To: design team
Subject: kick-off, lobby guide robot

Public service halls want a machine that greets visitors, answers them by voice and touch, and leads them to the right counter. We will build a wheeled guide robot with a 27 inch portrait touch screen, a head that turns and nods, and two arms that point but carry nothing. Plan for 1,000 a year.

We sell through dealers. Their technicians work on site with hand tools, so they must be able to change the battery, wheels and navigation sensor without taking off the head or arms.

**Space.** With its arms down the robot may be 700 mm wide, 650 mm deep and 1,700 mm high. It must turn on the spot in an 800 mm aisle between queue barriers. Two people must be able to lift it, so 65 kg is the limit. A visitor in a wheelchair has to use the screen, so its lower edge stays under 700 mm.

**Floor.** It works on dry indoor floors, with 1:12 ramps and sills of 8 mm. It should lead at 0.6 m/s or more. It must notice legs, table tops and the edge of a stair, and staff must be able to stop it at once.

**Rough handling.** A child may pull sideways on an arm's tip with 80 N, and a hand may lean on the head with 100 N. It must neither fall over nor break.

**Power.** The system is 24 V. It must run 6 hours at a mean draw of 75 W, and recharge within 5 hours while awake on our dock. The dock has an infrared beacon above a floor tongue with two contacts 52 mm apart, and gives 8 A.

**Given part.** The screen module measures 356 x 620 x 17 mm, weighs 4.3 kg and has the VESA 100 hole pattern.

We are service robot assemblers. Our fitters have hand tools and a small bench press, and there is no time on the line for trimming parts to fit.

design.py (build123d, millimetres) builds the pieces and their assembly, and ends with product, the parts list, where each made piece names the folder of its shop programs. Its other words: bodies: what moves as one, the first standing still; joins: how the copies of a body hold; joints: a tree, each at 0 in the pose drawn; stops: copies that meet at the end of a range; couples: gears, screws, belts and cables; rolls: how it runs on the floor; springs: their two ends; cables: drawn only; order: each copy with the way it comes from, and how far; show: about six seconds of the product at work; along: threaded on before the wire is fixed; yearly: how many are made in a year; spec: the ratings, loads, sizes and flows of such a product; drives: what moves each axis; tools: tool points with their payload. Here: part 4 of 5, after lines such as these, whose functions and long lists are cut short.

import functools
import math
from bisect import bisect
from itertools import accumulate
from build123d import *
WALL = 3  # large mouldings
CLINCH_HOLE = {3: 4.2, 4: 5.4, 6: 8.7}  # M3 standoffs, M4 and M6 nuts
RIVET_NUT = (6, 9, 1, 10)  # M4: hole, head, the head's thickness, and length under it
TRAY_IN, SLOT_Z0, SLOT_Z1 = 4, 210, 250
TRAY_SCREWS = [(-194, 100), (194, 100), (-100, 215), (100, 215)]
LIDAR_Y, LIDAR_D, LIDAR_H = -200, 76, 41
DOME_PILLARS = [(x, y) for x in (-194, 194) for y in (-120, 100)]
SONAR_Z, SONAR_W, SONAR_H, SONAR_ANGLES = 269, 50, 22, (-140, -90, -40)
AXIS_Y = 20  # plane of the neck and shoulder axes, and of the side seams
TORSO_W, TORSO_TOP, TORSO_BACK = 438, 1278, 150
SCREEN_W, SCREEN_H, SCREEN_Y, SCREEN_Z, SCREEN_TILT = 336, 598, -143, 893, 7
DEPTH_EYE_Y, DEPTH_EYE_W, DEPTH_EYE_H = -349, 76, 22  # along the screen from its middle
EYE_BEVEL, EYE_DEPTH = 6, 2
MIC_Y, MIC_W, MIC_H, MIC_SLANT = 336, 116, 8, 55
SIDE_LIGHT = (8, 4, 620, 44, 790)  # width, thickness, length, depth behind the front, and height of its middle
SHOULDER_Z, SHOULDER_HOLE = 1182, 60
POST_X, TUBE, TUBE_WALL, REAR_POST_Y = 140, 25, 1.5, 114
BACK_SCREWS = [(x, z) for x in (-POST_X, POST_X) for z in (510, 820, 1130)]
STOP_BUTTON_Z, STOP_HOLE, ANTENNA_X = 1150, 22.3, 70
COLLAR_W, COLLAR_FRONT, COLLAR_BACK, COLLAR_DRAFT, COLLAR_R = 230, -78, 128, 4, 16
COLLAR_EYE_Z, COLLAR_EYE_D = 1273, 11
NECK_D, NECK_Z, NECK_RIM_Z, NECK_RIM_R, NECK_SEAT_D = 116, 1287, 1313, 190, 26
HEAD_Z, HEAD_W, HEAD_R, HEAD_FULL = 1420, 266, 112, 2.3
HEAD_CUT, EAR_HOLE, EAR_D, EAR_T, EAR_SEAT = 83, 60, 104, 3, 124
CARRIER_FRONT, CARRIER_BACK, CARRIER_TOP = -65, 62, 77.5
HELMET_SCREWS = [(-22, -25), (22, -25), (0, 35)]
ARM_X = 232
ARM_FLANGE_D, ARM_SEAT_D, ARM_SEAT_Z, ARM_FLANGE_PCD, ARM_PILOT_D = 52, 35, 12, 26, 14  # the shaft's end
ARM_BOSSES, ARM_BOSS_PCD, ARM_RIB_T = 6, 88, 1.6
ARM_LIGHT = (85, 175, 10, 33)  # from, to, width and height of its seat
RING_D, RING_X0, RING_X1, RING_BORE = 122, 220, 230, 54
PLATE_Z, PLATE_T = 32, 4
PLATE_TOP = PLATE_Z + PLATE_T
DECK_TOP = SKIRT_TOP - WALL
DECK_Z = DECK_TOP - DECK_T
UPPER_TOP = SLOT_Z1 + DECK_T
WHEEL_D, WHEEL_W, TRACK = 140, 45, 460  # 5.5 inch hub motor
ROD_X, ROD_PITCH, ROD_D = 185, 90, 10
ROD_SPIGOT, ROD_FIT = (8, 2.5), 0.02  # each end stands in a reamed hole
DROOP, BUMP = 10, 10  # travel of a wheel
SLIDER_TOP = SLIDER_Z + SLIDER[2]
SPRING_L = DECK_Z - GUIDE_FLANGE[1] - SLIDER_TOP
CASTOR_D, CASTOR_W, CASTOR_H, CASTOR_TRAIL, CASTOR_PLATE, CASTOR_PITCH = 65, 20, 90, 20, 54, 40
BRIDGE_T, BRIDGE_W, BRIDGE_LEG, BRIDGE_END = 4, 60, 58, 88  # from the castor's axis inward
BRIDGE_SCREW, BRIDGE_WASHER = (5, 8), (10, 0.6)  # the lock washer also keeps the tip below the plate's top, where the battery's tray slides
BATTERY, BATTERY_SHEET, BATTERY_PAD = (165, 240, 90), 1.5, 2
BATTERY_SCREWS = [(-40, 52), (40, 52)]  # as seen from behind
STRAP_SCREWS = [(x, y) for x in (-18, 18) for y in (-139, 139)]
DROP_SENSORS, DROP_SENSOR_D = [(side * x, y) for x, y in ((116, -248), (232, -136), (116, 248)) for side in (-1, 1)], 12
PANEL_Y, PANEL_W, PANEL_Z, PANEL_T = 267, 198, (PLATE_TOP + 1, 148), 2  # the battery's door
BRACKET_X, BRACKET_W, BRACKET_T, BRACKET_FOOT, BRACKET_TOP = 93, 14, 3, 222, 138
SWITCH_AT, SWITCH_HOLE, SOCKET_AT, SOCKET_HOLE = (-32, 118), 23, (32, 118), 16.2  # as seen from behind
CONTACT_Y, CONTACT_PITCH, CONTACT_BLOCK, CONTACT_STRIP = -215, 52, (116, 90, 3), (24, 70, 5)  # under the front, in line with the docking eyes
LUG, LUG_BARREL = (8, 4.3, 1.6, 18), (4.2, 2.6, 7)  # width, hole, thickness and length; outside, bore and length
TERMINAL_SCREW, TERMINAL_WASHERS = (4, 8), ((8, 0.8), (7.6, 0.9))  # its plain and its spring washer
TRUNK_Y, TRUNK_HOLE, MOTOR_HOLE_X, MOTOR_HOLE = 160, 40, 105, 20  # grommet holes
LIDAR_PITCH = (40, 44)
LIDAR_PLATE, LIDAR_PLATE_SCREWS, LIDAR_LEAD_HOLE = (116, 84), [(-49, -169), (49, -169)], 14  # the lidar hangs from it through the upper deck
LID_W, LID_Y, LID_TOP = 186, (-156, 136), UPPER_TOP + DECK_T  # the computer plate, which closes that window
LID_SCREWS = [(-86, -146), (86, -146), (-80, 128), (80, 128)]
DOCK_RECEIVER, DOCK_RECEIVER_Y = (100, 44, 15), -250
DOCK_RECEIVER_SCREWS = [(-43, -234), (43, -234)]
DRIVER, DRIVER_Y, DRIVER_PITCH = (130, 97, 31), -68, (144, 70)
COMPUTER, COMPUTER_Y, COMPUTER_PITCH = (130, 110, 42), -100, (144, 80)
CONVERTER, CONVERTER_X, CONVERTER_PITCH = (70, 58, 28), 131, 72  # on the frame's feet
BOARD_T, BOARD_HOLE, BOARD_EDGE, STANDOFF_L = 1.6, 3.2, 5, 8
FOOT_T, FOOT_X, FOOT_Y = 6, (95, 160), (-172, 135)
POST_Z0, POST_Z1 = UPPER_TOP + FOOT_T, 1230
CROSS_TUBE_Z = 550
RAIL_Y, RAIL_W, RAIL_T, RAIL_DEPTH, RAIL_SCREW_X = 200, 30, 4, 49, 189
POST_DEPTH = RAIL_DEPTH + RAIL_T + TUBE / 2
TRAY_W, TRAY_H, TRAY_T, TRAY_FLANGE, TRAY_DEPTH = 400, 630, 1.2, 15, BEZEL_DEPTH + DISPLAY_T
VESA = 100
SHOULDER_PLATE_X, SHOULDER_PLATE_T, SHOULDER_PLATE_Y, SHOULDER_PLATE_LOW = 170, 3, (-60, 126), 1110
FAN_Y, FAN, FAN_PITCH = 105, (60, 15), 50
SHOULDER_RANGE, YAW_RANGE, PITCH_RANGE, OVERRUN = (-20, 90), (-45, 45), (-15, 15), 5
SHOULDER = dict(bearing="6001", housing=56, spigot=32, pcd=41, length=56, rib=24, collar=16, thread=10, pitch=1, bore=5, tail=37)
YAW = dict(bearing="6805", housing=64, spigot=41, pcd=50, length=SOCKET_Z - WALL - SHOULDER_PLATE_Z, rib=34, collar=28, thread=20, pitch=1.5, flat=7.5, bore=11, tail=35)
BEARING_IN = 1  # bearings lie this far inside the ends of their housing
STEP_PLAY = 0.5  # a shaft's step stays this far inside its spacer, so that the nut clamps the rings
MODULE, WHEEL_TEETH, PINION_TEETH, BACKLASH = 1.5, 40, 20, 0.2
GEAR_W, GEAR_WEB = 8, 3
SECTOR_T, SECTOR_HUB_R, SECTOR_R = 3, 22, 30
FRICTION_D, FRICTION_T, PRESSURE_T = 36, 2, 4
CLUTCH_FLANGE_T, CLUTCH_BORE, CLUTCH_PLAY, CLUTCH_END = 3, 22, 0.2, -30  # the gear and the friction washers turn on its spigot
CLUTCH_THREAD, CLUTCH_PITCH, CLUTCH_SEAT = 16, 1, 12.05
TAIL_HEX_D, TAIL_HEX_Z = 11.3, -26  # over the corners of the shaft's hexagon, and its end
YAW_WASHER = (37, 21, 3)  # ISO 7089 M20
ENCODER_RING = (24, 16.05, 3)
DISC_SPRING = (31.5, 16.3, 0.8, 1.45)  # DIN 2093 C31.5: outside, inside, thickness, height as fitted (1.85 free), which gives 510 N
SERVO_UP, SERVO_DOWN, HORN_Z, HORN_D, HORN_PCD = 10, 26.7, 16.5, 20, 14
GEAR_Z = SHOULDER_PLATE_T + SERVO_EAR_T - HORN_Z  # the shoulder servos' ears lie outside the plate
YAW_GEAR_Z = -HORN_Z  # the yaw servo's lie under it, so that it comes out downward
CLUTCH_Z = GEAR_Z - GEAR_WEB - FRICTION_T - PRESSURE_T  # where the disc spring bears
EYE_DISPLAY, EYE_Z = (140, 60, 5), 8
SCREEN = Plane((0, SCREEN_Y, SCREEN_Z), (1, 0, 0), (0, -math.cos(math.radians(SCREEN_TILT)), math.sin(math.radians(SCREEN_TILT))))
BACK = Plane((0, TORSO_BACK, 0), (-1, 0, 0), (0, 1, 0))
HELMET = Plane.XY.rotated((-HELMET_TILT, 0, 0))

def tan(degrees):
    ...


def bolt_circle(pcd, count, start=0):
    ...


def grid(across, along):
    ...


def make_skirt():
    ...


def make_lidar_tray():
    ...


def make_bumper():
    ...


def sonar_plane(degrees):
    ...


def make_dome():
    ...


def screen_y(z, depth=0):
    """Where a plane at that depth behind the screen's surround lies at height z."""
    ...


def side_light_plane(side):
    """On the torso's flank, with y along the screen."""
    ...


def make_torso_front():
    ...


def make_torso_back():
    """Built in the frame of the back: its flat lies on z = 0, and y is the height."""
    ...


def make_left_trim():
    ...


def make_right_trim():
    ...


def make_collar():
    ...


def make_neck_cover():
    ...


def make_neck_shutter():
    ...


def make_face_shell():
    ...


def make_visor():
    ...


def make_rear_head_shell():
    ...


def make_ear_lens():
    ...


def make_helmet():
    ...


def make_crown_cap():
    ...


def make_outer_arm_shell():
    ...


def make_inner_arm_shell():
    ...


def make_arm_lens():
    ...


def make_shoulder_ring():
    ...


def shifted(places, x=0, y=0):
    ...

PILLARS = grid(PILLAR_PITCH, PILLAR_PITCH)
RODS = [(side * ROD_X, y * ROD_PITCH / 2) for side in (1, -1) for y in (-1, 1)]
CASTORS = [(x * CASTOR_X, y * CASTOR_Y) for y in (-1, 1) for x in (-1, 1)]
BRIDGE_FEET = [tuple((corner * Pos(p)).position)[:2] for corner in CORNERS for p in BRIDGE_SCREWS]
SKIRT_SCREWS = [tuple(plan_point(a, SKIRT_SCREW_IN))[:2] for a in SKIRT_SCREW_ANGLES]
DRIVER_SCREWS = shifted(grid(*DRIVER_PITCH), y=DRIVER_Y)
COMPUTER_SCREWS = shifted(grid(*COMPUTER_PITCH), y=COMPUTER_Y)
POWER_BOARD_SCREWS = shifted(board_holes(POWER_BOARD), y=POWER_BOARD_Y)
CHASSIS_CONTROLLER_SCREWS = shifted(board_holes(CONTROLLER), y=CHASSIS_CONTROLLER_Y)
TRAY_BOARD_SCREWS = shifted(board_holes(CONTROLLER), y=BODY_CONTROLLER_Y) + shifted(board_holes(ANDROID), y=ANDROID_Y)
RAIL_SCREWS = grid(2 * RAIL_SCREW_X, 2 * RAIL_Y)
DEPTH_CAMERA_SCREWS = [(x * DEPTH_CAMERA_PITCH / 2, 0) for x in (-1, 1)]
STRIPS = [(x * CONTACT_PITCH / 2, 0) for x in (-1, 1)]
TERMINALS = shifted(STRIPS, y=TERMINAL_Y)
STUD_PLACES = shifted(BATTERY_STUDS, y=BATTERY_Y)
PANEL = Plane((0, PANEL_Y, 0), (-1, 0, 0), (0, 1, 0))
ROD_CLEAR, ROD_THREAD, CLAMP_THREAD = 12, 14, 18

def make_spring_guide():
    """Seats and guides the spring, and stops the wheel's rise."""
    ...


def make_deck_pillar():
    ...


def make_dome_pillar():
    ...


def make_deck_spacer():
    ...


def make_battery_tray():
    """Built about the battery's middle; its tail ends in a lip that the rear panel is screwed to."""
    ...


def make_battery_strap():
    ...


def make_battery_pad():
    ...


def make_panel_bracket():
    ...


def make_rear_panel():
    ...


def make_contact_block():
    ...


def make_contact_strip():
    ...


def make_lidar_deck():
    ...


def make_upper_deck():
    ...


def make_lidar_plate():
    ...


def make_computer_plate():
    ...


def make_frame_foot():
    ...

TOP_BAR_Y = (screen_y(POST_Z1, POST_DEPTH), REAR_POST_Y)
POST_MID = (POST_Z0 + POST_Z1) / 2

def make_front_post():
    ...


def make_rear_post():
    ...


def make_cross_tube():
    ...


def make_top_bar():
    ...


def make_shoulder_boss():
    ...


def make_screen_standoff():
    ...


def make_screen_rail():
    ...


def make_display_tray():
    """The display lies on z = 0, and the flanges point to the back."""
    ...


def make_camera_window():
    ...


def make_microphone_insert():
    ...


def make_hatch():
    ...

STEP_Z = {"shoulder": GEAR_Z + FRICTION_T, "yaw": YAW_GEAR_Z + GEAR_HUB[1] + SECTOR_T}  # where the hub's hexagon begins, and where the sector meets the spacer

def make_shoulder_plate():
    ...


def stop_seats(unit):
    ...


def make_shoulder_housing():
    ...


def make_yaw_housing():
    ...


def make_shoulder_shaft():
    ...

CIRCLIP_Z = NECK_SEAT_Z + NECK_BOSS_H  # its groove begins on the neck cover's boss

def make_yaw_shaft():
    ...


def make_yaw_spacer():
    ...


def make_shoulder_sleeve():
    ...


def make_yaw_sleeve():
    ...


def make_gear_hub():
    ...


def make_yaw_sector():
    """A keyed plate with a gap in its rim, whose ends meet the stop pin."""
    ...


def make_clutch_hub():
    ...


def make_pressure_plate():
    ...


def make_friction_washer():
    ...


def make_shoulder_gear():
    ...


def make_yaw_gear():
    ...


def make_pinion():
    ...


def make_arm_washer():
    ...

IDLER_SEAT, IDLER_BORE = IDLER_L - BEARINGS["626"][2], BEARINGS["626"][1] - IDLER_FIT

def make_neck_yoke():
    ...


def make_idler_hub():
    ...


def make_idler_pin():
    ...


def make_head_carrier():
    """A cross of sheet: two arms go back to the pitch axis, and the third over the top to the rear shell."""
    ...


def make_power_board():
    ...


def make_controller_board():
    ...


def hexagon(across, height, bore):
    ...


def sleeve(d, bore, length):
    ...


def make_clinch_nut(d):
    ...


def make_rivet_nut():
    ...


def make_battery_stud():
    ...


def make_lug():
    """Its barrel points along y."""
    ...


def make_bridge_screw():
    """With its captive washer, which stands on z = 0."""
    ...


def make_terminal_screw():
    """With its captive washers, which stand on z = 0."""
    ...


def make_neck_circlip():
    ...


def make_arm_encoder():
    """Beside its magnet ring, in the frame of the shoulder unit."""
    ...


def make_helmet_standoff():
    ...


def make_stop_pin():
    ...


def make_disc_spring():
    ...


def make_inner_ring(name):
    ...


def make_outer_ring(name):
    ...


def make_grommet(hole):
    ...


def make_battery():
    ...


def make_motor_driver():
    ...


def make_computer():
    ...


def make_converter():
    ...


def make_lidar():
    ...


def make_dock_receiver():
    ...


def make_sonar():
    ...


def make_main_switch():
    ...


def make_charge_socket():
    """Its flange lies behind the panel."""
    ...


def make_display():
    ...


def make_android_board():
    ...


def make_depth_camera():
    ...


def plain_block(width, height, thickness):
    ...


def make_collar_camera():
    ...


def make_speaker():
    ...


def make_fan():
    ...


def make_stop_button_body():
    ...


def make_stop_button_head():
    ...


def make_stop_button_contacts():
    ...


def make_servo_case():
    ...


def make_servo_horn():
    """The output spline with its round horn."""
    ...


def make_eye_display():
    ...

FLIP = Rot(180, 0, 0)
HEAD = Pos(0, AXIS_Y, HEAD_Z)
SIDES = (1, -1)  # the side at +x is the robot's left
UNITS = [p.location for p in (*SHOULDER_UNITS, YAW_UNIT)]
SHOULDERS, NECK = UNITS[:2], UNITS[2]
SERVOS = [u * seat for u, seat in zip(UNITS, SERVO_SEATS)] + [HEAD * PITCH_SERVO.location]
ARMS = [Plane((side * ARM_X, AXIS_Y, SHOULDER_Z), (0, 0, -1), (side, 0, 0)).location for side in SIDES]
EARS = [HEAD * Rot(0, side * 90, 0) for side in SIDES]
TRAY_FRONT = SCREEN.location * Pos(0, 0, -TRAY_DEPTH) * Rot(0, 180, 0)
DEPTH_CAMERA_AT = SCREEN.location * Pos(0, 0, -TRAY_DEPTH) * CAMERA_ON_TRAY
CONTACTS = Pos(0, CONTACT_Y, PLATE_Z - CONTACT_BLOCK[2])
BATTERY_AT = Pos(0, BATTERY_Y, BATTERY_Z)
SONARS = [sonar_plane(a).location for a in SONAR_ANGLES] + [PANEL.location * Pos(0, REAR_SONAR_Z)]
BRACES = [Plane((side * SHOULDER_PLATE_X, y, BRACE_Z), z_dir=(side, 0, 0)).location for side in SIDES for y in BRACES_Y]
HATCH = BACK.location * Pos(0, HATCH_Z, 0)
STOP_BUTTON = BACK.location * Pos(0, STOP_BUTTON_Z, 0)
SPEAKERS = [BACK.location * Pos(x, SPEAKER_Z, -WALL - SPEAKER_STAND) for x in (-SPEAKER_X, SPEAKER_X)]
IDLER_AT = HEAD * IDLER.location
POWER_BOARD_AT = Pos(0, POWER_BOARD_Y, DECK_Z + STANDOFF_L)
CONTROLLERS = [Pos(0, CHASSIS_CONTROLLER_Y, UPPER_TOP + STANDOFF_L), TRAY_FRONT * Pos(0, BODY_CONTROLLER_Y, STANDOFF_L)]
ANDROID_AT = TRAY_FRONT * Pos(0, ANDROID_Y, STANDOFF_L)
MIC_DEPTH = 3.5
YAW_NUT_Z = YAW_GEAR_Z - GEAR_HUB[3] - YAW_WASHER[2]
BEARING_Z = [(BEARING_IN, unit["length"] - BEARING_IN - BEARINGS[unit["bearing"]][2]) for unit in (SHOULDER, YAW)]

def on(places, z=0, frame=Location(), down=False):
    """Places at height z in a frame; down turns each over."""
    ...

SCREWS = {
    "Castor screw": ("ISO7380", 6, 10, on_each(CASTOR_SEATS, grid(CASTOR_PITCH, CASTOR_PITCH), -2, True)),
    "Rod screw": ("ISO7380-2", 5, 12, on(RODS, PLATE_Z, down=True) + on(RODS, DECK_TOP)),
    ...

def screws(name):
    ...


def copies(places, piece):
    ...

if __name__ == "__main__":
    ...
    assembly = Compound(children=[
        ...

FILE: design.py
        *copies(on(RODS, DECK_Z), make_spring_guide()),  # Spring guide
        *copies(on(PILLARS, PLATE_TOP), make_deck_pillar()),  # Deck pillar
        *copies(on(STUD_PLACES, PLATE_TOP), make_battery_stud()),  # Battery stud
        BATTERY_AT * Pos(0, 0, -BATTERY_SHEET) * make_battery_tray(),  # Battery tray-1
        BATTERY_AT * make_battery(),  # Battery-1
        BATTERY_AT * Pos(0, 0, BATTERY[2]) * make_battery_pad(),  # Battery pad-1
        BATTERY_AT * make_battery_strap(),  # Battery strap-1
        *copies([Pos(x, 0, 0) for x in (-BRACKET_X, BRACKET_X)], make_panel_bracket()),  # Panel bracket
        Location() * make_rear_panel(),  # Rear panel-1
        PANEL.location * Pos(*SWITCH_AT) * make_main_switch(),  # Main switch-1
        PANEL.location * Pos(*SOCKET_AT, -PANEL_T) * make_charge_socket(),  # Charge socket-1
        PANEL.location * Pos(*SOCKET_AT) * hexagon(18, 2, 16),  # Charge socket nut-1
        CONTACTS * make_contact_block(),  # Contact block-1
        *copies(on(STRIPS, -CONTACT_STRIP[2], CONTACTS), make_contact_strip()),  # Contact strip
        *copies(on(TERMINALS, 0, CONTACTS), make_lug()),  # Dock lug
        *copies(on(TERMINALS, LUG[2], CONTACTS), make_terminal_screw()),  # Terminal screw
        Pos(0, 0, DECK_Z) * make_lidar_deck(),  # Lidar deck-1
        *copies(on(SKIRT_SCREWS + TRAY_SCREWS + DRIVER_SCREWS, DECK_Z, down=True) + on(COMPUTER_SCREWS, UPPER_TOP, down=True), make_clinch_nut(4)),  # Clinch nut
        *copies(on(LID_SCREWS + LIDAR_PLATE_SCREWS, SLOT_Z1, down=True), make_clinch_nut(4)),  # Deck nut
        *copies(on(STRAP_SCREWS, -BATTERY_SHEET, BATTERY_AT, True) + on(BATTERY_SCREWS, -PANEL_T - BATTERY_SHEET, PANEL.location, True), make_clinch_nut(4)),  # Strap nut
        *copies(on(POWER_BOARD_SCREWS, DECK_Z) + on(CHASSIS_CONTROLLER_SCREWS, UPPER_TOP) + on(TRAY_BOARD_SCREWS, 0, TRAY_FRONT), sleeve(CLINCH_HOLE[3], 3, STANDOFF_L)),  # Board standoff
        *copies([Pos(0, TRUNK_Y, z) for z in (DECK_Z, SLOT_Z1)], make_grommet(TRUNK_HOLE)),  # Trunk grommet
        *copies([Pos(side * MOTOR_HOLE_X, 0, DECK_Z) for side in SIDES], make_grommet(MOTOR_HOLE)),  # Motor grommet
        Pos(0, 0, UPPER_TOP) * make_lidar_plate(),  # Lidar plate-1
        Pos(0, LIDAR_Y, UPPER_TOP) * FLIP * make_lidar(),  # Lidar-1
        Pos(0, DOCK_RECEIVER_Y, DECK_Z) * make_dock_receiver(),  # Dock receiver-1
        Pos(0, DRIVER_Y, DECK_TOP) * make_motor_driver(),  # Motor driver-1
        POWER_BOARD_AT * make_power_board(),  # Power board-1
        Location() * make_skirt(),  # Skirt-1
        Location() * make_bumper(),  # Bumper-1
        Location() * make_lidar_tray(),  # Lidar tray-1
        *copies(on(PILLARS, DECK_TOP), make_deck_spacer()),  # Deck spacer
        Pos(0, 0, SLOT_Z1) * make_upper_deck(),  # Upper deck-1
        *copies(on(DOME_PILLARS, UPPER_TOP), make_dome_pillar()),  # Dome pillar
        Pos(0, 0, UPPER_TOP) * make_computer_plate(),  # Computer plate-1
        Pos(0, COMPUTER_Y, LID_TOP) * make_computer(),  # Navigation computer-1
        *copies([Pos(x, 0, POST_Z0) for x in (-CONVERTER_X, CONVERTER_X)], make_converter()),  # Converter
        *copies(CONTROLLERS, make_controller_board()),  # Controller board
        Location() * make_dome(),  # Dome-1
        *copies(SONARS, make_sonar()),  # Sonar
        *copies([Pos(0, 0, POST_Z0 - FOOT_T / 2) * Rot(0, a, 0) for a in (0, 180)], make_frame_foot()),  # Frame foot
        *copies([Pos(side * POST_X, screen_y(POST_MID, POST_DEPTH), POST_MID) * Rot(-SCREEN_TILT, 0, 0) for side in SIDES], make_front_post()),  # Front post
        *copies([Pos(side * POST_X, REAR_POST_Y, POST_MID) for side in SIDES], make_rear_post()),  # Rear post
        *copies(on(BACK_SCREWS, REAR_POST_Y + TUBE / 2 - TORSO_BACK, BACK.location), make_rivet_nut()),  # Rivet nut
        Pos(0, REAR_POST_Y, CROSS_TUBE_Z) * Rot(0, 90, 0) * make_cross_tube(),  # Cross tube-1
        *copies([Pos(0, y, POST_Z1) for y in TOP_BAR_Y], make_top_bar()),  # Top bar
        *copies(on([(0, -RAIL_Y), (0, RAIL_Y)], -RAIL_DEPTH, SCREEN.location), make_screen_rail()),  # Screen rail
        *copies([brace * FLIP for brace in BRACES], make_shoulder_boss()),  # Shoulder boss
        Location() * make_shoulder_plate(),  # Shoulder plate-1
        *copies([u * Plane(mouth + way * depth, z_dir=-way).location for u, (mouth, way, _, depth) in zip(UNITS, stop_seats(SHOULDER) + stop_seats(YAW))], make_stop_pin()),  # Stop pin
        *copies(SHOULDERS, make_shoulder_housing()),  # Shoulder housing
        *copies([u * Pos(0, 0, z) for u in SHOULDERS for z in BEARING_Z[0]], make_outer_ring("6001")),  # Shoulder bearing outer
        *copies([u * Pos(0, 0, z) for u in SHOULDERS for z in BEARING_Z[0]], make_inner_ring("6001")),  # Shoulder bearing inner
        *copies([u * Pos(0, 0, BEARING_Z[0][1]) for u in SHOULDERS], make_shoulder_sleeve()),  # Shoulder sleeve
        *copies(SHOULDERS, make_shoulder_shaft()),  # Shoulder shaft
        *copies(SHOULDERS, make_clutch_hub()),  # Clutch hub
        *copies([u * FLIP for u in SHOULDERS], sleeve(*ENCODER_RING)),  # Encoder ring
        *copies(SHOULDERS, make_arm_encoder()),  # Arm encoder
        *copies([u * Pos(0, 0, z) for u in SHOULDERS for z in (GEAR_Z + FRICTION_T, GEAR_Z - GEAR_WEB)], make_friction_washer()),  # Friction washer
        *copies([u * Pos(0, 0, GEAR_Z) * FLIP for u in SHOULDERS], make_shoulder_gear()),  # Shoulder gear
        *copies([u * Pos(0, 0, CLUTCH_Z) for u in SHOULDERS], make_pressure_plate()),  # Pressure plate
        *copies([u * Pos(0, 0, CLUTCH_Z) * FLIP for u in SHOULDERS], make_disc_spring()),  # Disc spring
        *copies([u * Pos(0, 0, CLUTCH_Z - DISC_SPRING[3]) * FLIP for u in SHOULDERS], hexagon(24, 8, CLUTCH_THREAD)),  # Clutch nut
        *copies([u * Pos(0, 0, CLUTCH_END) * FLIP for u in SHOULDERS], hexagon(16, 5, SHOULDER["thread"])),  # Hub nut
        *copies([u * Pos(0, 0, RING_X0 - SHOULDER_PLATE_X) for u in SHOULDERS], make_shoulder_ring()),  # Shoulder ring
        NECK * make_yaw_housing(),  # Yaw housing-1
        *copies([NECK * Pos(0, 0, z) for z in BEARING_Z[1]], make_outer_ring("6805")),  # Yaw bearing outer
        *copies([NECK * Pos(0, 0, z) for z in BEARING_Z[1]], make_inner_ring("6805")),  # Yaw bearing inner
        NECK * Pos(0, 0, BEARING_Z[1][1]) * make_yaw_sleeve(),  # Yaw sleeve-1
        NECK * make_yaw_shaft(),  # Yaw shaft-1
        NECK * Pos(0, 0, BEARING_IN) * make_yaw_spacer(),  # Yaw spacer-1
        NECK * Pos(0, 0, STEP_Z["yaw"] - SECTOR_T / 2) * make_yaw_sector(),  # Yaw sector-1
        NECK * Pos(0, 0, YAW_GEAR_Z) * FLIP * make_yaw_gear(),  # Yaw gear-1
        NECK * Pos(0, 0, YAW_GEAR_Z) * make_gear_hub(),  # Gear hub-1
        NECK * Pos(0, 0, YAW_NUT_Z) * sleeve(*YAW_WASHER),  # Yaw washer-1
        NECK * Pos(0, 0, YAW_NUT_Z) * FLIP * hexagon(30, 10, YAW["thread"]),  # Yaw nut-1
        *copies(SERVOS, make_servo_case()),  # Servo case
        *copies(SERVOS, make_servo_horn()),  # Servo horn
        *copies([s * Pos(0, 0, HORN_Z) for s in SERVOS[:3]], make_pinion()),  # Pinion
        SCREEN.location * make_torso_front(),  # Torso front-1
        SCREEN.location * Pos(0, DEPTH_EYE_Y, -EYE_DEPTH) * make_camera_window(),  # Camera window-1
        SCREEN.location * Pos(0, MIC_Y, -MIC_DEPTH) * make_microphone_insert(),  # Microphone insert-1
        SCREEN.location * Pos(0, MIC_Y, -MIC_DEPTH - WALL) * FLIP * plain_block(MIC_W - 16, MIC_H - 1, 6),  # Microphone array-1
        SCREEN.location * Pos(0, 0, -TRAY_DEPTH) * make_display(),  # Display-1
        SCREEN.location * Pos(0, 0, -TRAY_DEPTH) * make_display_tray(),  # Display tray-1
        *copies(on(RAIL_SCREWS, -RAIL_DEPTH, SCREEN.location), make_screen_standoff()),  # Screen standoff
        DEPTH_CAMERA_AT * make_depth_camera(),  # Depth camera-1
        ANDROID_AT * make_android_board(),  # Android board-1
        BACK.location * make_torso_back(),  # Torso back-1
        STOP_BUTTON * make_stop_button_body(),  # Stop button body-1
        STOP_BUTTON * make_stop_button_head(),  # Stop button head-1
        STOP_BUTTON * Pos(0, 0, -WALL) * FLIP * sleeve(29, 22, 6),  # Stop button nut-1
        STOP_BUTTON * make_stop_button_contacts(),  # Stop button contacts-1
        *copies(SPEAKERS, make_speaker()),  # Speaker
        *copies(on([(-ANTENNA_X, STOP_BUTTON_Z), (ANTENNA_X, STOP_BUTTON_Z)], -WALL, BACK.location, True), plain_block(44, 14, 1)),  # Antenna
        HATCH * make_hatch(),  # Hatch-1
        HATCH * Pos(0, FAN_Y, -WALL) * make_fan(),  # Fan-1
        SCREEN.location * make_left_trim(),  # Left trim-1
        SCREEN.location * make_right_trim(),  # Right trim-1
        *copies([side_light_plane(side).location for side in SIDES], plain_block(SIDE_LIGHT[0], SIDE_LIGHT[2], SIDE_LIGHT[1])),  # Side light
        Location() * make_collar(),  # Collar-1
        Pos(0, COLLAR_FRONT + 3, COLLAR_EYE_Z) * Rot(90, 0, 0) * make_collar_camera(),  # Collar camera-1
        Pos(0, AXIS_Y, NECK_Z) * make_neck_cover(),  # Neck cover-1
        NECK * Pos(0, 0, CIRCLIP_Z) * make_neck_circlip(),  # Neck circlip-1
        HEAD * make_neck_yoke(),  # Neck yoke-1
        HEAD * make_neck_shutter(),  # Neck shutter-1
        IDLER_AT * make_idler_hub(),  # Idler hub-1
        IDLER_AT * Pos(0, 0, IDLER_SEAT) * make_outer_ring("626"),  # Idler bearing outer-1
        IDLER_AT * Pos(0, 0, IDLER_SEAT) * make_inner_ring("626"),  # Idler bearing inner-1
        IDLER_AT * make_idler_pin(),  # Idler pin-1
        HEAD * make_head_carrier(),  # Head carrier-1
        HEAD * Pos(0, CARRIER_FRONT, EYE_Z) * Rot(90, 0, 0) * make_eye_display(),  # Eye display-1
        *copies(on(HELMET_SCREWS, CARRIER_TOP, HEAD), make_helmet_standoff()),  # Helmet standoff
        HEAD * make_face_shell(),  # Face shell-1
        HEAD * make_visor(),  # Visor-1
        HEAD * make_rear_head_shell(),  # Rear head shell-1
        *copies(EARS, make_ear_lens()),  # Ear lens
        *copies([e * Pos(0, 0, EAR_SEAT) for e in EARS], sleeve(EAR_HOLE - 4.7, 36, 2.5)),  # Ear light
        HEAD * HELMET.location * make_helmet(),  # Helmet-1
        HEAD * make_crown_cap(),  # Crown cap-1
        *copies(ARMS, make_inner_arm_shell()),  # Inner arm shell
        *copies(ARMS, make_outer_arm_shell()),  # Outer arm shell
        *copies([a * Pos(0, 0, ARM_SEAT_Z) for a in ARMS], make_arm_washer()),  # Arm washer
        *copies([a * Pos(sum(ARM_LIGHT[:2]) / 2, 0, ARM_LIGHT[3]) for a in ARMS], plain_block(ARM_LIGHT[1] - ARM_LIGHT[0], ARM_LIGHT[2], 2)),  # Arm light
        *copies(ARMS, make_arm_lens()),  # Arm lens
        *screws("Castor screw"),  # Castor screw
        *copies(on(BRIDGE_FEET, PLATE_Z - BRIDGE_T, down=True), make_bridge_screw()),  # Bridge screw
        *screws("Rod screw"),  # Rod screw
        *screws("Clamp screw"),  # Clamp screw
        *screws("Pillar screw"),  # Pillar screw
        *screws("Strap screw"),  # Strap screw
        *screws("Battery screw"),  # Battery screw
        *screws("Bracket screw"),  # Bracket screw
        *screws("Panel screw"),  # Panel screw
        *screws("Strip screw"),  # Strip screw
        *screws("Block screw"),  # Block screw
        *screws("Lidar screw"),  # Lidar screw
        *screws("Lidar plate screw"),  # Lidar plate screw
        *screws("Receiver screw"),  # Receiver screw
        *screws("Unit screw"),  # Unit screw
        *screws("Converter screw"),  # Converter screw
        *screws("Computer plate screw"),  # Computer plate screw
        *screws("Board screw"),  # Board screw
        *screws("Skirt screw"),  # Skirt screw
        *screws("Tray screw"),  # Tray screw
        *screws("Dome screw"),  # Dome screw
        *screws("Frame bolt"),  # Frame bolt
        *screws("Shoulder plate screw"),  # Shoulder plate screw
        *screws("Brace screw"),  # Brace screw
        *screws("Encoder screw"),  # Encoder screw
        *screws("Housing screw"),  # Housing screw
        *screws("Servo screw"),  # Servo screw
        *screws("Pinion screw"),  # Pinion screw
        *screws("Display screw"),  # Display screw
        *screws("Camera screw"),  # Camera screw
        *screws("Standoff screw"),  # Standoff screw
        *screws("Front screw"),  # Front screw
        *screws("Rail screw"),  # Rail screw
        *screws("Speaker screw"),  # Speaker screw
        *screws("Back screw"),  # Back screw
        *screws("Fan screw"),  # Fan screw
        *screws("Hatch screw"),  # Hatch screw
        *screws("Collar screw"),  # Collar screw
        *screws("Yoke screw"),  # Yoke screw
        *screws("Shutter screw"),  # Shutter screw
        *screws("Idler hub screw"),  # Idler hub screw
        *screws("Idler pin screw"),  # Idler pin screw
        *screws("Horn screw"),  # Horn screw
        *screws("Face screw"),  # Face screw
        *screws("Nape screw"),  # Nape screw
        *screws("Helmet screw"),  # Helmet screw
        *screws("Arm screw"),  # Arm screw
        *screws("Boss screw"),  # Boss screw
        *screws("Hub screw"),  # Hub screw
    ])


def each(name, *numbers):
    """Names of copies: each("Pin", 3) gives the first three, each("Pin", 4, 6) the fourth to the sixth; screws need no number."""
    first, last = numbers if len(numbers) == 2 else (1, numbers[0] if numbers else len(SCREWS[name][3]))
    return [f"{name}-{k}" for k in range(first, last + 1)]


def share(name, k, count):
    """The k-th set of that many copies."""
    return each(name, (k - 1) * count + 1, k * count)


def made(name, material, finish, **more):
    return {name: {"folder": name.lower().replace(" ", "_"), "material": material, "finish": finish, **more}}


def bought(name, sold_as, material, finish, grams, **more):
    return {name: {"bought": sold_as, "material": material, "finish": finish, "grams": grams, **more}}


def thread(d, places, z0, z1, male=False, pitch=None):
    return [{"male": male, "d": d, "pitch": pitch or {3: 0.5, 4: 0.7, 5: 0.8, 6: 1}[d], "from": [x, y, z0], "to": [x, y, z1]} for x, y in places]


def put(names, way=None, travel=30):
    names = [names] if isinstance(names, str) else names
    return {"put": names, "from": [round(v, 4) for v in way], "travel": travel} if way else {"put": names}


def drive_in(name, *numbers, travel=0):
    """Steps that drive screws in along their own axes, one step for each direction."""
    _, _, length, places = SCREWS[name]
    ways = {}
    for copy in each(name, *numbers):
        ways.setdefault(tuple(round(v, 4) + 0 for v in Plane(places[int(copy.rpartition("-")[2]) - 1]).z_dir), []).append(copy)
    return [put(names, way, travel or length + 2) for way, names in ways.items()]


def group(name, steps, way, travel):
    return [{"group": name, "steps": steps}, put("@" + name, way, travel)]


def cable(d, *corners, finish="black rubber"):
    """Straight runs, with bends of four diameters' radius where there is room. A corner lies on the base, unless it is (body, point)."""
    owners, points = zip(*[(p[0], Vector(p[1])) if isinstance(p, tuple) and isinstance(p[0], str) else ("base", Vector(p)) for p in corners])
    legs = [b - a for a, b in zip(points, points[1:])]
    wanted = [0, *(4 * d * tan(a.get_angle(b) / 2) + 0.5 for a, b in zip(legs, legs[1:])), 0]
    room = [min(1, (leg.length - 1) / (a + b or 1)) for leg, a, b in zip(legs, wanted, wanted[1:])]
    through = [(owners[0], points[0], legs[0])]
    for k in range(1, len(legs)):
        reach = wanted[k] * min(room[k - 1], room[k])
        through += [(owners[k], points[k] + leg.normalized() * reach * way, leg) for leg, way in ((legs[k - 1], -1), (legs[k], 1))]
    through.append((owners[-1], points[-1], legs[-1]))
    return {"d": d, "finish": finish, "through": [[owner, [round(v, 1) for v in point], [round(v, 3) for v in way.normalized()]] for owner, point, way in through]}


def at(frame, x, y, z):
    return (frame * Pos(x, y, z)).position


WHITE, SILVER, BLUE, BLACK, ZINC = "#f6f6f4 paint", "#b4b7bc paint", "#7f9cff plastic", "black plastic", "zinc steel"
STEEL, SHEET, ALLOY, BAR = "mild steel S235", "steel DC01", "aluminium 5052-H32", "aluminium 6061-T6"
HUB_MOTOR = "hub motor 5.5 inch, brushless, 24 V 150 W, 3.5 N m, 10 N m peak, Hall sensors and 1024 line encoder, rubber tyre"
BUS_SERVO = "serial bus servo 12 V, steel gears 350:1, 12 bit output encoder, 1.4 N m rated, 3.9 N m stall, 2.5 A, with round horn"
CASTOR = "swivel castor, top plate 54 x 54, 65 x 20 rubber, 40 kg"
ARM_ENCODER = "off-axis magnetic angle encoder with ring magnet, absolute, 12 bit, PWM output, 5 V"
STOP = "latching mushroom emergency stop, 22 mm, two NC contacts, 3 A"
SOCKET = "round charging socket M16 x 1, three pins, 7 A"
CENTRE = [(0, 0)]
PIECES = {
    **made("Skirt", "ABS", WHITE), **made("Lidar tray", "ABS", WHITE), **made("Dome", "ABS", WHITE),
    **made("Torso front", "ABS", WHITE), **made("Torso back", "ABS", WHITE), **made("Hatch", "ABS", "#f6f6f4 plastic"),
    **made("Left trim", "ABS", SILVER), **made("Right trim", "ABS", SILVER), **made("Shoulder ring", "ABS", SILVER),
    **made("Collar", "ABS", "#e2e3e5 paint"), **made("Neck cover", "ABS", SILVER), **made("Neck shutter", "ABS", "#f6f6f4 plastic"),
    **made("Face shell", "ABS", WHITE), **made("Rear head shell", "ABS", WHITE), **made("Helmet", "ABS", WHITE), **made("Crown cap", "ABS", "#e9eaec paint"),

    **made("Visor", "PC", "#08090c plastic"), **made("Ear lens", "PC", BLUE), **made("Arm lens", "PC", BLUE),
    **made("Inner arm shell", "ABS", WHITE), **made("Outer arm shell", "ABS", WHITE),
    **made("Camera window", "acrylic", "#08090c plastic"), **made("Microphone insert", "acrylic", "#08090c plastic"),
    **made("Chassis plate", STEEL, "black paint"), **made("Castor bridge", STEEL, ZINC), **made("Axle clamp", STEEL, ZINC),
    **made("Wheel slider", BAR, "aluminium"), **made("Spring guide", "acetal (POM)", "white plastic"), **made("Wheel spring", "spring steel", "blackened steel"),
    **made("Deck pillar", BAR, "aluminium"), **made("Deck spacer", BAR, "aluminium"), **made("Dome pillar", BAR, "aluminium"),
    **made("Lidar deck", ALLOY, "aluminium"), **made("Upper deck", ALLOY, "#2a2a2a paint"), **made("Computer plate", ALLOY, "aluminium"), **made("Lidar plate", ALLOY, "aluminium"),
    **made("Battery tray", SHEET, ZINC), **made("Battery strap", SHEET, ZINC), **made("Battery pad", "foam", "black foam"),
    **made("Rear panel", SHEET, "black paint"), **made("Panel bracket", STEEL, ZINC), **made("Contact block", "phenolic laminate", BLACK), **made("Contact strip", "copper", "nickel"),
    **{name: entry for part in ("Frame foot", "Front post", "Rear post", "Cross tube", "Top bar", "Screen rail", "Shoulder boss") for name, entry in made(part, STEEL, "dark grey paint").items()},
    **made("Shoulder plate", STEEL, ZINC), **made("Display tray", "galvanised steel DX51D", ZINC), **made("Screen standoff", BAR, "aluminium"),
    **made("Shoulder housing", BAR, "aluminium"), **made("Yaw housing", BAR, "aluminium"),
    **made("Shoulder shaft", "alloy steel 42CrMo4", "blackened steel"), **made("Yaw shaft", "aluminium 7075-T6", "aluminium"),
    **made("Clutch hub", "free-cutting steel 11SMnPb30", "blackened steel"), **made("Yaw spacer", BAR, "aluminium"),
    **made("Shoulder sleeve", BAR, "aluminium"), **made("Yaw sleeve", BAR, "aluminium"), **made("Gear hub", BAR, "aluminium"),
    **made("Yaw sector", STEEL, ZINC), **made("Pressure plate", STEEL, "blackened steel"), **made("Arm washer", ALLOY, "aluminium"),
    **made("Shoulder gear", "acetal (POM)", "white plastic"), **made("Yaw gear", "acetal (POM)", "white plastic"), **made("Pinion", "PA6-GF30", BLACK),
    **made("Neck yoke", STEEL, ZINC), **made("Head carrier", STEEL, ZINC), **made("Idler hub", BAR, "aluminium"), **made("Idler pin", "stainless steel 303", "stainless steel"),
    **made("Power board", "FR4", "green plastic"), **made("Controller board", "FR4", "green plastic"),
    **bought("Hub motor axle", HUB_MOTOR, "steel", "steel", 1050), **bought("Hub motor wheel", HUB_MOTOR, "aluminium, with a rubber tyre", "black rubber", 1150),
    **bought("Castor plate", CASTOR, "zinc steel", ZINC, 76), **bought("Castor fork", CASTOR, "zinc steel", ZINC, 125), **bought("Castor wheel", CASTOR, "rubber", "grey rubber", 56),
    **bought("Guide rod", "hardened and ground shaft 10 x 161, both ends stepped to 8 and tapped M5", "hardened steel", "chrome", 93,
             threads=thread(5, CENTRE, -ROD_SPIGOT[1], ROD_THREAD - ROD_SPIGOT[1]) + thread(5, CENTRE, DECK_Z - PLATE_TOP + ROD_SPIGOT[1], DECK_Z - PLATE_TOP + ROD_SPIGOT[1] - ROD_THREAD)),
    **bought("Ball bush", "linear ball bush 10 x 19 x 55, long, 588 N", "steel", "steel", 60),
    **bought("Battery", "lithium iron phosphate battery pack 24 V 24 Ah, 30 A, with protection board, thermistor and RS-485 gauge", "cells in a PVC sleeve", "#1f66c9 plastic", 5300),
    **bought("Battery stud", "slotted pan head screw with shoulder DIN 923, M4 x 1.6", "zinc steel", ZINC, 1.7, threads=thread(4, CENTRE, 0, -5, True)),
    **bought("Bumper", "self-adhesive safety edge 30 x 12, rubber, with a normally closed contact chain, 30 V 0.1 A", "rubber EPDM", "black rubber", 250),
    **bought("Drop sensor", "infrared drop sensor M12, 5 V", "brass", "nickel", 20, threads=thread(DROP_SENSOR_D, CENTRE, 0, 28, True, 1)),
    **bought("Main switch", "round rocker switch, hole 23, on-off, 16 A 250 V", "PA6", BLACK, 9),
    **bought("Charge socket", SOCKET, "zinc alloy", "nickel", 12, threads=thread(16, CENTRE, 0, 11.5, True, 1)),
    **bought("Charge socket nut", SOCKET, "brass", "nickel", 1.4, threads=thread(16, CENTRE, 0, 2, False, 1)),
    **bought("Dock lug", "tinned crimp eyelet for an M4 screw and a 2.5 mm2 lead", "copper", "nickel", 1.2),
    **bought("Bridge screw", "button head socket screw M5 x 8 with captive serrated lock washer", "zinc steel", ZINC, 2.3,
             threads=thread(BRIDGE_SCREW[0], CENTRE, 0, BRIDGE_WASHER[1] - BRIDGE_SCREW[1], True)),
    **bought("Terminal screw", "socket screw M4 x 8 with captive spring washer and plain washer", "zinc steel", ZINC, 2,
             threads=thread(TERMINAL_SCREW[0], CENTRE, 0, sum(t for _, t in TERMINAL_WASHERS) - TERMINAL_SCREW[1], True)),
    **bought("Trunk grommet", "rubber grommet 40 x 35 x 3", "rubber", "black rubber", 4), **bought("Motor grommet", "rubber grommet 20 x 15 x 3", "rubber", "black rubber", 2),
    **bought("Lidar", "2D lidar 25 m, 905 nm, for upright or hanging use, 5 V 3 W", "PC", "#08090c plastic", 190, threads=thread(3, grid(*LIDAR_PITCH), 0, 8)),
    **bought("Dock receiver", "infrared docking receiver, three channels, 5 V", "PC", "#08090c plastic", 35, threads=thread(3, shifted(DOCK_RECEIVER_SCREWS, y=-DOCK_RECEIVER_Y), 0, -8)),
    **bought("Sonar", "ultrasonic distance sensor, twin transducer, 1.5 m, 5 V", "ABS", "#4a4842 plastic", 14),
    **bought("Motor driver", "dual hub motor driver 24 V, 2 x 15 A, 30 A peak, RS-485, with stop and enable inputs", "aluminium", "black paint", 430),
    **bought("Navigation computer", "fanless navigation computer 12 V 15 W, 32 GB, with nine-axis attitude sensor", "aluminium", "dark grey paint", 650),
    **bought("Converter", "DC-DC converter 24 V to 12 V 10 A, potted", "aluminium", "aluminium", 230),
    **bought("Display", "touch display module 27 inch, 1920 x 1080, bonded glass, 12 V 26 W", "glass", "#141a3c plastic", 4300, threads=thread(4, grid(VESA, VESA), 0, 8)),
    **bought("Android board", "Android interface board, four cores, 12 V 8 W, with audio amplifier", "FR4", "#143a78 plastic", 150),
    **bought("Depth camera", "depth camera, field 90 x 65 degrees, 0.2 to 4 m, USB 5 V", "aluminium", BLACK, 70, threads=thread(3, DEPTH_CAMERA_SCREWS, 0, 6)),
    **bought("Collar camera", "camera module 2 megapixel, USB 5 V", "PC", "#08090c plastic", 4),
    **bought("Microphone array", "four-microphone array, USB 5 V", "FR4", BLACK, 8),
    **bought("Eye display", "LCD module 140 x 60 for the eyes, 12 V 2 W, with driver", "glass", "#0c1428 plastic", 90),
    **bought("Speaker", "loudspeaker 2.5 inch, 4 ohm, 5 W", "zinc steel", "blackened steel", 138),
    **bought("Antenna", "self-adhesive antenna 44 x 14", "FR4", BLACK, 2), **bought("Fan", "axial fan 60 x 60 x 15, 12 V 1.6 W, 28 m3/h", "PBT", BLACK, 41),
    **bought("Side light", "self-adhesive LED strip 8 x 4 x 620, blue, 12 V 3 W", "silicone", BLUE, 24),
    **bought("Arm light", "self-adhesive LED strip 10 x 90, blue, 12 V 0.6 W", "FR4", "white plastic", 3),
    **bought("Ear light", "LED ring 55, blue, 12 V 0.5 W", "FR4", "white plastic", 5),
    **bought("Stop button body", STOP, "PA6", "yellow plastic", 14, threads=thread(22, CENTRE, -13, -0.5, True, 1.5)), **bought("Stop button head", STOP, "PA6", "red plastic", 14),
    **bought("Stop button nut", STOP, "PA6", "grey plastic", 4, threads=thread(22, CENTRE, 0, 6, False, 1.5)), **bought("Stop button contacts", STOP, "PA6", "grey plastic", 28),
    **bought("Servo case", BUS_SERVO, "aluminium", "black paint", 80), **bought("Servo horn", BUS_SERVO, "steel", "steel", 9, threads=thread(3, bolt_circle(HORN_PCD, 4, 45), HORN_Z, HORN_Z - 3)),
    **bought("Arm encoder", ARM_ENCODER, "PBT", BLACK, 3), **bought("Encoder ring", ARM_ENCODER, "bonded neodymium", "dark grey plastic", 4.5),
    **bought("Friction washer", "friction washer 36 x 22 x 2, resin-bonded lining", "phenolic laminate", "#5a4630 plastic", 2),
    **bought("Disc spring", "disc spring DIN 2093 C, 31.5 x 16.3 x 0.8, 690 N", "spring steel", "blackened steel", 3.6),
    **bought("Clutch nut", "thin hexagon nut M16 x 1, with nylon locking patch", "zinc steel", ZINC, 18, threads=thread(CLUTCH_THREAD, CENTRE, 0, 8, False, CLUTCH_PITCH)),
    **bought("Neck circlip", "shaft circlip DIN 471 26 x 1.2, groove 24.9 x 1.3", "spring steel", "blackened steel", 1.9, flexible=True),
    **bought("Stop pin", "hardened and ground dowel pin ISO 8734, 6 m6 x 30", "hardened steel", "steel", 6.6),
    **bought("Rivet nut", "blind rivet nut M4, flat head, sheet 0.5-3, steel", "zinc steel", ZINC, 1.4, threads=thread(4, CENTRE, 4.5 - RIVET_NUT[3], -RIVET_NUT[3])),
    **bought("Helmet standoff", "hexagon standoff, male-female, M3 x 15", "brass", "brass", 2.2, threads=thread(3, CENTRE, 0, -6, True) + thread(3, CENTRE, 15, 7)),
    **{name: {"bought": sold_as} for name, sold_as in {
        "Shoulder bearing outer": "BEARING 6001", "Shoulder bearing inner": "BEARING 6001", "Yaw bearing outer": "BEARING 6805", "Yaw bearing inner": "BEARING 6805",
        "Idler bearing outer": "BEARING 626", "Idler bearing inner": "BEARING 626", "Clinch nut": "CLINCH M4", "Deck nut": "CLINCH M4", "Strap nut": "CLINCH M4", "Castor nut": "CLINCH M6",
        "Board standoff": "STANDOFF M3x8",
        "Hub nut": "ISO4035 M10x1", "Yaw nut": "ISO4035 M20x1.5", "Yaw washer": "ISO7089 M20"}.items()},
    **{name: {"bought": f"{standard} {'M' * (standard != 'TAPPING')}{d}x{length}"} for name, (standard, d, length, _) in SCREWS.items()},
}
for name, (standard, d, length, _) in SCREWS.items():
    if standard == "ISO7380-2":
        PIECES |= bought(name, f"flanged button head socket screw M{d} x {length}, with nylon locking patch", "zinc steel", ZINC, round(0.005 * d * d * (length + 2 * d), 1), threads=thread(d, CENTRE, 0, -length, True))
PIECES["Shoulder shaft"]["threads"] = thread(SHOULDER["thread"], CENTRE, -SHOULDER["tail"], TAIL_HEX_Z - 1.5 * SHOULDER["pitch"], True, SHOULDER["pitch"])
PIECES["Clutch hub"]["threads"] = thread(CLUTCH_THREAD, CENTRE, CLUTCH_END, CLUTCH_Z + STEP_PLAY - 1.5 * CLUTCH_PITCH, True, CLUTCH_PITCH)
PIECES["Yaw shaft"]["threads"] = thread(YAW["thread"], CENTRE, -YAW["tail"], YAW_GEAR_Z - GEAR_WEB, True, YAW["pitch"])

BODIES = {"base": ["Chassis plate-1"], "stop button": ["Stop button head-1"]}
JOINTS, COUPLES, STOPS, DRIVES, SPRINGS = [], [], [], [], []
JOINS = [["Bumper-1", "Skirt-1", "glue"], ["Main switch-1", "Rear panel-1", "snap"], ["Battery pad-1", "Battery strap-1", "glue"]]


def hinge(name, parent, child, place, axis, **more):
    JOINTS.append({"name": name, "type": "hinge", "on": parent, "moves": child, "at": list(place), "axis": list(axis), **more})


def join(kind, names, *others):
    JOINS.extend([name, other, kind] for name in ([names] if isinstance(names, str) else names) for other in others)


for k, (side, hand) in enumerate(zip(SIDES, ("left", "right")), 1):
    slider, wheel, arm = f"{hand} slider", f"{hand} wheel", f"{hand} arm"
    BODIES[slider] = [f"Wheel slider-{k}", f"Hub motor axle-{k}", f"Axle clamp-{k}", *share("Ball bush", k, 2), *share("Clamp screw", k, 2)]
    BODIES[wheel] = [f"Hub motor wheel-{k}"]
    JOINTS.append({"name": f"{hand} suspension", "type": "slide", "on": "base", "moves": slider, "at": [side * ROD_X, 0, WHEEL_D / 2], "axis": [0, 0, 1], "range": [-DROOP, BUMP]})
    STOPS += [{"joint": f"{hand} suspension", "at": -DROOP, "between": [f"Ball bush-{2 * k}", "Chassis plate-1"]},
              {"joint": f"{hand} suspension", "at": BUMP, "between": [f"Wheel slider-{k}", f"Spring guide-{2 * k}"]}]
    SPRINGS += [{"copy": name, "from": [slider, [x, y, SLIDER_TOP]], "to": ["base", [x, y, SLIDER_TOP + SPRING_L]]} for name, (x, y) in zip(share("Wheel spring", k, 2), RODS[2 * k - 2:])]
    hinge(wheel, slider, wheel, (side * TRACK / 2, 0, WHEEL_D / 2), (1, 0, 0))
    DRIVES.append({"joint": wheel, "by": [f"Hub motor axle-{k}", f"Hub motor wheel-{k}"], "rated": 3.5, "peak": 10, "speed": 573, "brake": False})
    join("glue", share("Ball bush", k, 2), f"Wheel slider-{k}")  # retaining compound

    BODIES[arm] = [*(f"{name}-{k}" for name in ("Shoulder shaft", "Shoulder sleeve", "Clutch hub", "Encoder ring", "Shoulder gear", "Pressure plate", "Disc spring", "Clutch nut", "Hub nut",
                                                "Inner arm shell", "Outer arm shell", "Arm washer", "Arm light", "Arm lens")),
                   *share("Shoulder bearing inner", k, 2), *share("Friction washer", k, 2), *share("Arm screw", k, 4), *share("Boss screw", k, ARM_BOSSES), *share("Hub screw", k, 4)]
    hinge(f"{hand} shoulder", "base", arm, (side * ARM_X, AXIS_Y, SHOULDER_Z), (-1, 0, 0), range=list(SHOULDER_RANGE))
    # 1.4 N m through 2:1 gears. The clutch slips at 4.5 N m; the arm's own encoder sees that, and the servo, which can turn all round, brings the arm back.
    DRIVES.append({"joint": f"{hand} shoulder", "by": [f"Servo case-{k}", f"Servo horn-{k}"], "rated": 2.5, "peak": 4.5, "speed": 45, "brake": False})
    join("press", share("Shoulder bearing outer", k, 2), f"Shoulder housing-{k}")
    join("glue", [f"Shoulder ring-{k}", f"Stop pin-{k}"], f"Shoulder housing-{k}")
    join("press", share("Shoulder bearing inner", k, 2), f"Shoulder shaft-{k}")
    join("glue", f"Encoder ring-{k}", f"Clutch hub-{k}")
    join("glue", f"Arm light-{k}", f"Inner arm shell-{k}")
    join("glue", f"Arm lens-{k}", f"Outer arm shell-{k}")
    join("glue", f"Ear lens-{k}", "Face shell-1", "Rear head shell-1", f"Ear light-{k}")
    join("glue", f"{hand.capitalize()} trim-1", "Torso front-1")
    join("crimp", share("Rivet nut", k, 3), f"Rear post-{k}")  # set with a rivet tool
    join("weld", [f"Front post-{k}", f"Rear post-{k}"], f"Frame foot-{k}")  # MIG fillets
    join("weld", [*each("Screen rail", 2), "Top bar-1", f"Shoulder boss-{2 * k - 1}"], f"Front post-{k}")
    join("weld", ["Cross tube-1", "Top bar-2", f"Shoulder boss-{2 * k}"], f"Rear post-{k}")

for k, (x, y) in enumerate(CASTORS, 1):
    BODIES[f"castor fork {k}"], BODIES[f"castor wheel {k}"] = [f"Castor fork-{k}"], [f"Castor wheel-{k}"]
    join("press", share("Castor nut", k, 4), f"Castor bridge-{k}")
    hinge(f"castor swivel {k}", "base", f"castor fork {k}", (x, y, CASTOR_H), (0, 0, 1))
    hinge(f"castor wheel {k}", f"castor fork {k}", f"castor wheel {k}", (x, y + CASTOR_TRAIL, CASTOR_D / 2), (1, 0, 0))

BODIES["neck"] = ["Yaw shaft-1", "Yaw sleeve-1", "Yaw spacer-1", "Yaw sector-1", "Gear hub-1", "Yaw gear-1", "Yaw washer-1", "Yaw nut-1", *each("Yaw bearing inner", 2), "Neck cover-1", "Neck circlip-1",
                  "Neck yoke-1", *each("Yoke screw"), "Neck shutter-1", *each("Shutter screw"), "Servo case-4", *share("Servo screw", 4, 4), "Idler hub-1", *each("Idler hub screw"), "Idler bearing outer-1"]
BODIES["head"] = ["Head carrier-1", "Servo horn-4", *each("Horn screw"), "Idler pin-1", *each("Idler pin screw"), "Idler bearing inner-1", "Eye display-1", *each("Helmet standoff", 3), "Face shell-1", "Visor-1",
                  *each("Face screw"), "Rear head shell-1", *each("Nape screw"), *each("Ear lens", 2), *each("Ear light", 2), "Helmet-1", *each("Helmet screw"), "Crown cap-1"]
hinge("head yaw", "base", "neck", (0, AXIS_Y, NECK_Z), (0, 0, 1), range=list(YAW_RANGE))
hinge("head pitch", "neck", "head", (0, AXIS_Y, HEAD_Z), (1, 0, 0), range=list(PITCH_RANGE))
# The yaw servo's torque limit is set to 2.5 N m, which spares the gears: a hand that twists harder turns it back.
# The pitch servo's is set to 1 N m, which is 9 N at the end of the neck slot. The shutter leaves under 5 mm there, between itself and the neck cover's rim.
DRIVES += [{"joint": "head yaw", "by": ["Servo case-3", "Servo horn-3"], "rated": 2.5, "peak": 4.5, "speed": 60, "brake": False},
           {"joint": "head pitch", "by": ["Servo case-4", "Servo horn-4"], "rated": 1.4, "peak": 3.9, "speed": 40, "brake": False}]
for k, (joint, axis, gear) in enumerate((("left shoulder", (-1, 0, 0), "Shoulder gear-1"), ("right shoulder", (-1, 0, 0), "Shoulder gear-2"), ("head yaw", (0, 0, 1), "Yaw gear-1")), 1):
    BODIES[f"{joint} pinion"] = [f"Servo horn-{k}", f"Pinion-{k}", *share("Pinion screw", k, 4)]
    hinge(f"{joint} pinion", "base", f"{joint} pinion", SERVOS[k - 1].position, axis)
    COUPLES.append({"follows": f"{joint} pinion", "drive": joint, "ratio": -WHEEL_TEETH / PINION_TEETH, "between": [f"Pinion-{k}", gear]})
JOINTS.append({"name": "stop button", "type": "slide", "on": "base", "moves": "stop button", "at": list(STOP_BUTTON.position), "axis": [0, -1, 0], "range": [0, 5]})

join("press", each("Clinch nut", 14) + share("Board standoff", 1, 4), "Lidar deck-1")
join("press", each("Clinch nut", 15, 18) + share("Board standoff", 2, 4), "Computer plate-1")
join("press", each("Deck nut", 6), "Upper deck-1")
join("press", each("Strap nut", 6), "Battery tray-1")
join("press", each("Board standoff", 9, 16), "Display tray-1")
join("snap", ["Trunk grommet-1", *each("Motor grommet", 2)], "Lidar deck-1")
join("snap", "Trunk grommet-2", "Upper deck-1")
join("press", each("Yaw bearing outer", 2), "Yaw housing-1")
join("glue", "Stop pin-3", "Yaw housing-1")
join("press", each("Yaw bearing inner", 2), "Yaw shaft-1")
join("snap", "Neck circlip-1", "Yaw shaft-1")
join("press", "Idler bearing outer-1", "Idler hub-1")
join("press", "Idler bearing inner-1", "Idler pin-1")
join("glue", each("Sonar", 3), "Dome-1")
join("glue", "Sonar-4", "Rear panel-1")
join("glue", ["Camera window-1", "Microphone insert-1", *each("Side light", 2)], "Torso front-1")
join("glue", "Microphone array-1", "Microphone insert-1")
join("glue", each("Antenna", 2), "Torso back-1")
join("glue", "Collar camera-1", "Collar-1")
join("glue", "Eye display-1", "Head carrier-1")
join("glue", "Visor-1", "Face shell-1")
join("glue", "Crown cap-1", "Helmet-1")

ABOVE, BELOW, FRONT, REAR = (0, 0, 1), (0, 0, -1), (0, -1, 0), (0, 1, 0)
BEHIND_SCREEN = tuple(-SCREEN.z_dir)


def castor_steps(k):
    steps = [put(f"Castor bridge-{k}"), put(share("Castor nut", k, 4), ABOVE), put([f"Castor plate-{k}", f"Castor fork-{k}", f"Castor wheel-{k}"], BELOW, 80), *drive_in("Castor screw", 4 * k - 3, 4 * k, travel=CASTOR_H + 10)]
    return [*group(f"bridge {k}", steps, BELOW, 90), put(share("Bridge screw", k, 4), BELOW, 10)]


def slider_steps(k):
    return group(f"slider {k}", [put(f"Wheel slider-{k}"), put(share("Ball bush", k, 2), BELOW, 40)], ABOVE, 160)


def wheel_steps(k):
    return [put([f"Hub motor axle-{k}", f"Hub motor wheel-{k}"], BELOW, 120), put(f"Axle clamp-{k}", BELOW, 45), *drive_in("Clamp screw", 2 * k - 1, 2 * k)]


def servo_steps(k, out):
    return [*group(f"servo {k}", [put([f"Servo case-{k}", f"Servo horn-{k}"])], out, 30), *drive_in("Servo screw", 4 * k - 3, 4 * k)]


def unit_steps(k, kind, n, out, stack):
    """Unit k is pressed together on a bench, the shaft last, against a tube under the inboard inner ring. It goes on the shoulder plate from outside, the gears from inside."""
    back = tuple(-v for v in out)
    inboard, outboard = ([f"{kind} bearing outer-{b}", f"{kind} bearing inner-{b}"] for b in (2 * n - 1, 2 * n))
    bench = [put(f"{kind} housing-{n}"), put(f"Stop pin-{k}", out if kind == "Shoulder" else back), put(outboard, out), put(f"{kind} sleeve-{n}", back, 60), put(inboard, back), put(f"{kind} shaft-{n}", out, 100)]
    extras = [*servo_steps(k, out), put(f"Shoulder ring-{n}", out, 40), put(f"Arm encoder-{n}", back), *drive_in("Encoder screw", 2 * n - 1, 2 * n)] if kind == "Shoulder" else []
    return [*group(f"housing {k}", bench, out, 45), *drive_in("Housing screw", 4 * k - 3, 4 * k), *extras, *stack]


def clutch_steps(k, out, back):
    stack = [f"Friction washer-{2 * k - 1}", f"Shoulder gear-{k}", f"Friction washer-{2 * k}", f"Pressure plate-{k}", f"Disc spring-{k}", f"Clutch nut-{k}"]
    bench = [put(f"Clutch hub-{k}"), put(f"Encoder ring-{k}", out), *(put(name, back) for name in stack)]
    return [*group(f"clutch {k}", bench, back, 40), put(f"Hub nut-{k}", back),
            put(f"Pinion-{k}", back), {"put": share("Pinion screw", k, 4), "path": [[40 * v for v in back], [0, 0, -100]]}]


def arm_steps(k, out):
    steps = [put(f"Inner arm shell-{k}"), put(f"Arm light-{k}", out), put(f"Arm washer-{k}", out), *drive_in("Boss screw", ARM_BOSSES * (k - 1) + 1, ARM_BOSSES * k),
             put(f"Outer arm shell-{k}", out), *drive_in("Arm screw", 4 * k - 3, 4 * k)]
    return [*group(f"arm {k}", steps, out, 40), *drive_in("Hub screw", 4 * k - 3, 4 * k), put(f"Arm lens-{k}", out)]


OUT = [(side, 0, 0) for side in SIDES]
ORDER = [
    put("Chassis plate-1"), *(step for k in range(1, 5) for step in castor_steps(k)), put(each("Drop sensor", len(DROP_SENSORS)), BELOW, 40),
    *group("contacts", [put("Contact block-1"), put(each("Contact strip", 2), BELOW), *drive_in("Strip screw"),
                        put(each("Dock lug", 2), ABOVE), put(each("Terminal screw", 2), ABOVE)], BELOW, 20), *drive_in("Block screw"),
    put(each("Battery stud", 2) + each("Panel bracket", 2), ABOVE), *drive_in("Bracket screw"),
    put(each("Guide rod", 4), ABOVE), *drive_in("Rod screw", 4), *slider_steps(1), *slider_steps(2),
    put(each("Wheel spring", 4), ABOVE, 120), put(each("Spring guide", 4), ABOVE, 90), put(each("Deck pillar", 4), ABOVE), *drive_in("Pillar screw"),
    *group("lidar deck", [
        put("Lidar deck-1"), put(each("Clinch nut", 14) + share("Board standoff", 1, 4), BELOW), put(["Trunk grommet-1", *each("Motor grommet", 2)], ABOVE),
        put("Dock receiver-1", BELOW), *drive_in("Receiver screw"),
        put("Motor driver-1", ABOVE), *drive_in("Unit screw", 4), put("Power board-1", ABOVE), *drive_in("Board screw", 4)], ABOVE, 40), *drive_in("Rod screw", 5, 8),
    put("Skirt-1", ABOVE, 230), *drive_in("Skirt screw"), put("Bumper-1", FRONT, 230), put("Lidar tray-1", ABOVE, 90), *drive_in("Tray screw"), put(each("Deck spacer", 4), ABOVE, 60),
    *group("upper deck", [
        put("Upper deck-1"), put(each("Deck nut", 6), BELOW), put("Trunk grommet-2", ABOVE), put(each("Dome pillar", 4), ABOVE), *drive_in("Dome screw", 4)], ABOVE, 30),
    *group("dome", [put("Dome-1"), *(put(f"Sonar-{k}", sonar_plane(a).z_dir) for k, a in enumerate(SONAR_ANGLES, 1))], ABOVE, 230), *drive_in("Dome screw", 5, 8),
    *group("frame", [
        put("Cross tube-1"), *(put(f"Rear post-{k}", out) for k, out in enumerate(OUT, 1)), put(each("Frame foot", 2), BELOW), put(each("Front post", 2), FRONT),
        put(each("Top bar", 2), ABOVE), put(each("Screen rail", 2), FRONT), *(put(share("Shoulder boss", k, 2), out) for k, out in enumerate(OUT, 1)),
        put(each("Rivet nut", 6), REAR)], ABOVE, 220),
    {"put": each("Frame bolt"), "path": [[0, 0, 100], [0, -30, 0], [0, 0, 200]]},
    put(each("Converter", 2), ABOVE, 220), *drive_in("Converter screw", travel=220),
    *group("shoulders", [
        put("Shoulder plate-1"), *unit_steps(1, "Shoulder", 1, OUT[0], clutch_steps(1, *OUT)), *unit_steps(2, "Shoulder", 2, OUT[1], clutch_steps(2, *OUT[::-1])),
        *unit_steps(3, "Yaw", 1, ABOVE, [put(f"{name}-1", BELOW, 40) for name in ("Yaw spacer", "Yaw sector", "Gear hub", "Yaw gear", "Yaw washer", "Yaw nut")])], ABOVE, 140),
    *drive_in("Shoulder plate screw"), *drive_in("Brace screw"),
    *group("collar", [put("Collar-1"), put("Collar camera-1", REAR, 10)], ABOVE, 110), *drive_in("Collar screw"), put("Neck cover-1", ABOVE, 65), put("Neck circlip-1", ABOVE, 55),
    *group("head", [
        put("Neck yoke-1"), put("Neck shutter-1", BELOW), *drive_in("Shutter screw"), *servo_steps(4, OUT[0]),
        put("Idler hub-1", OUT[1]), *drive_in("Idler hub screw"), put(["Idler bearing outer-1", "Idler bearing inner-1"], OUT[1]),
        {"group": "carrier", "steps": [put("Head carrier-1"), put("Eye display-1", FRONT), put(each("Helmet standoff", 3), ABOVE)]}, {"put": ["@carrier"], "path": [[2, 0, 0], [0, 0, 110]]},
        *drive_in("Horn screw"), put("Idler pin-1", OUT[1]), *drive_in("Idler pin screw"),
        *group("face", [put("Face shell-1"), put("Visor-1", REAR, 110)], FRONT, 120), *drive_in("Face screw"), put("Rear head shell-1", REAR, 120), *drive_in("Nape screw"),
        *(step for k, out in enumerate(OUT, 1) for step in group(f"ear {k}", [put(f"Ear lens-{k}"), put(f"Ear light-{k}", OUT[2 - k])], out, 20))], ABOVE, 60),
    *drive_in("Yoke screw", travel=180), put("Helmet-1", HELMET.z_dir, 130), *drive_in("Helmet screw"), put("Crown cap-1", ABOVE),
    *arm_steps(1, OUT[0]), *arm_steps(2, OUT[1]),
    # The front with the screen, and the yaw servo, go on and come off with collar, head and arms in place.
    {"group": "servo 3", "steps": [put(["Servo case-3", "Servo horn-3"])]},
    *({"put": names, "path": [[0, 0, -60], [0, 150, 0]]} for names in (["@servo 3"], share("Servo screw", 3, 4), ["Pinion-3"], share("Pinion screw", 3, 4))),
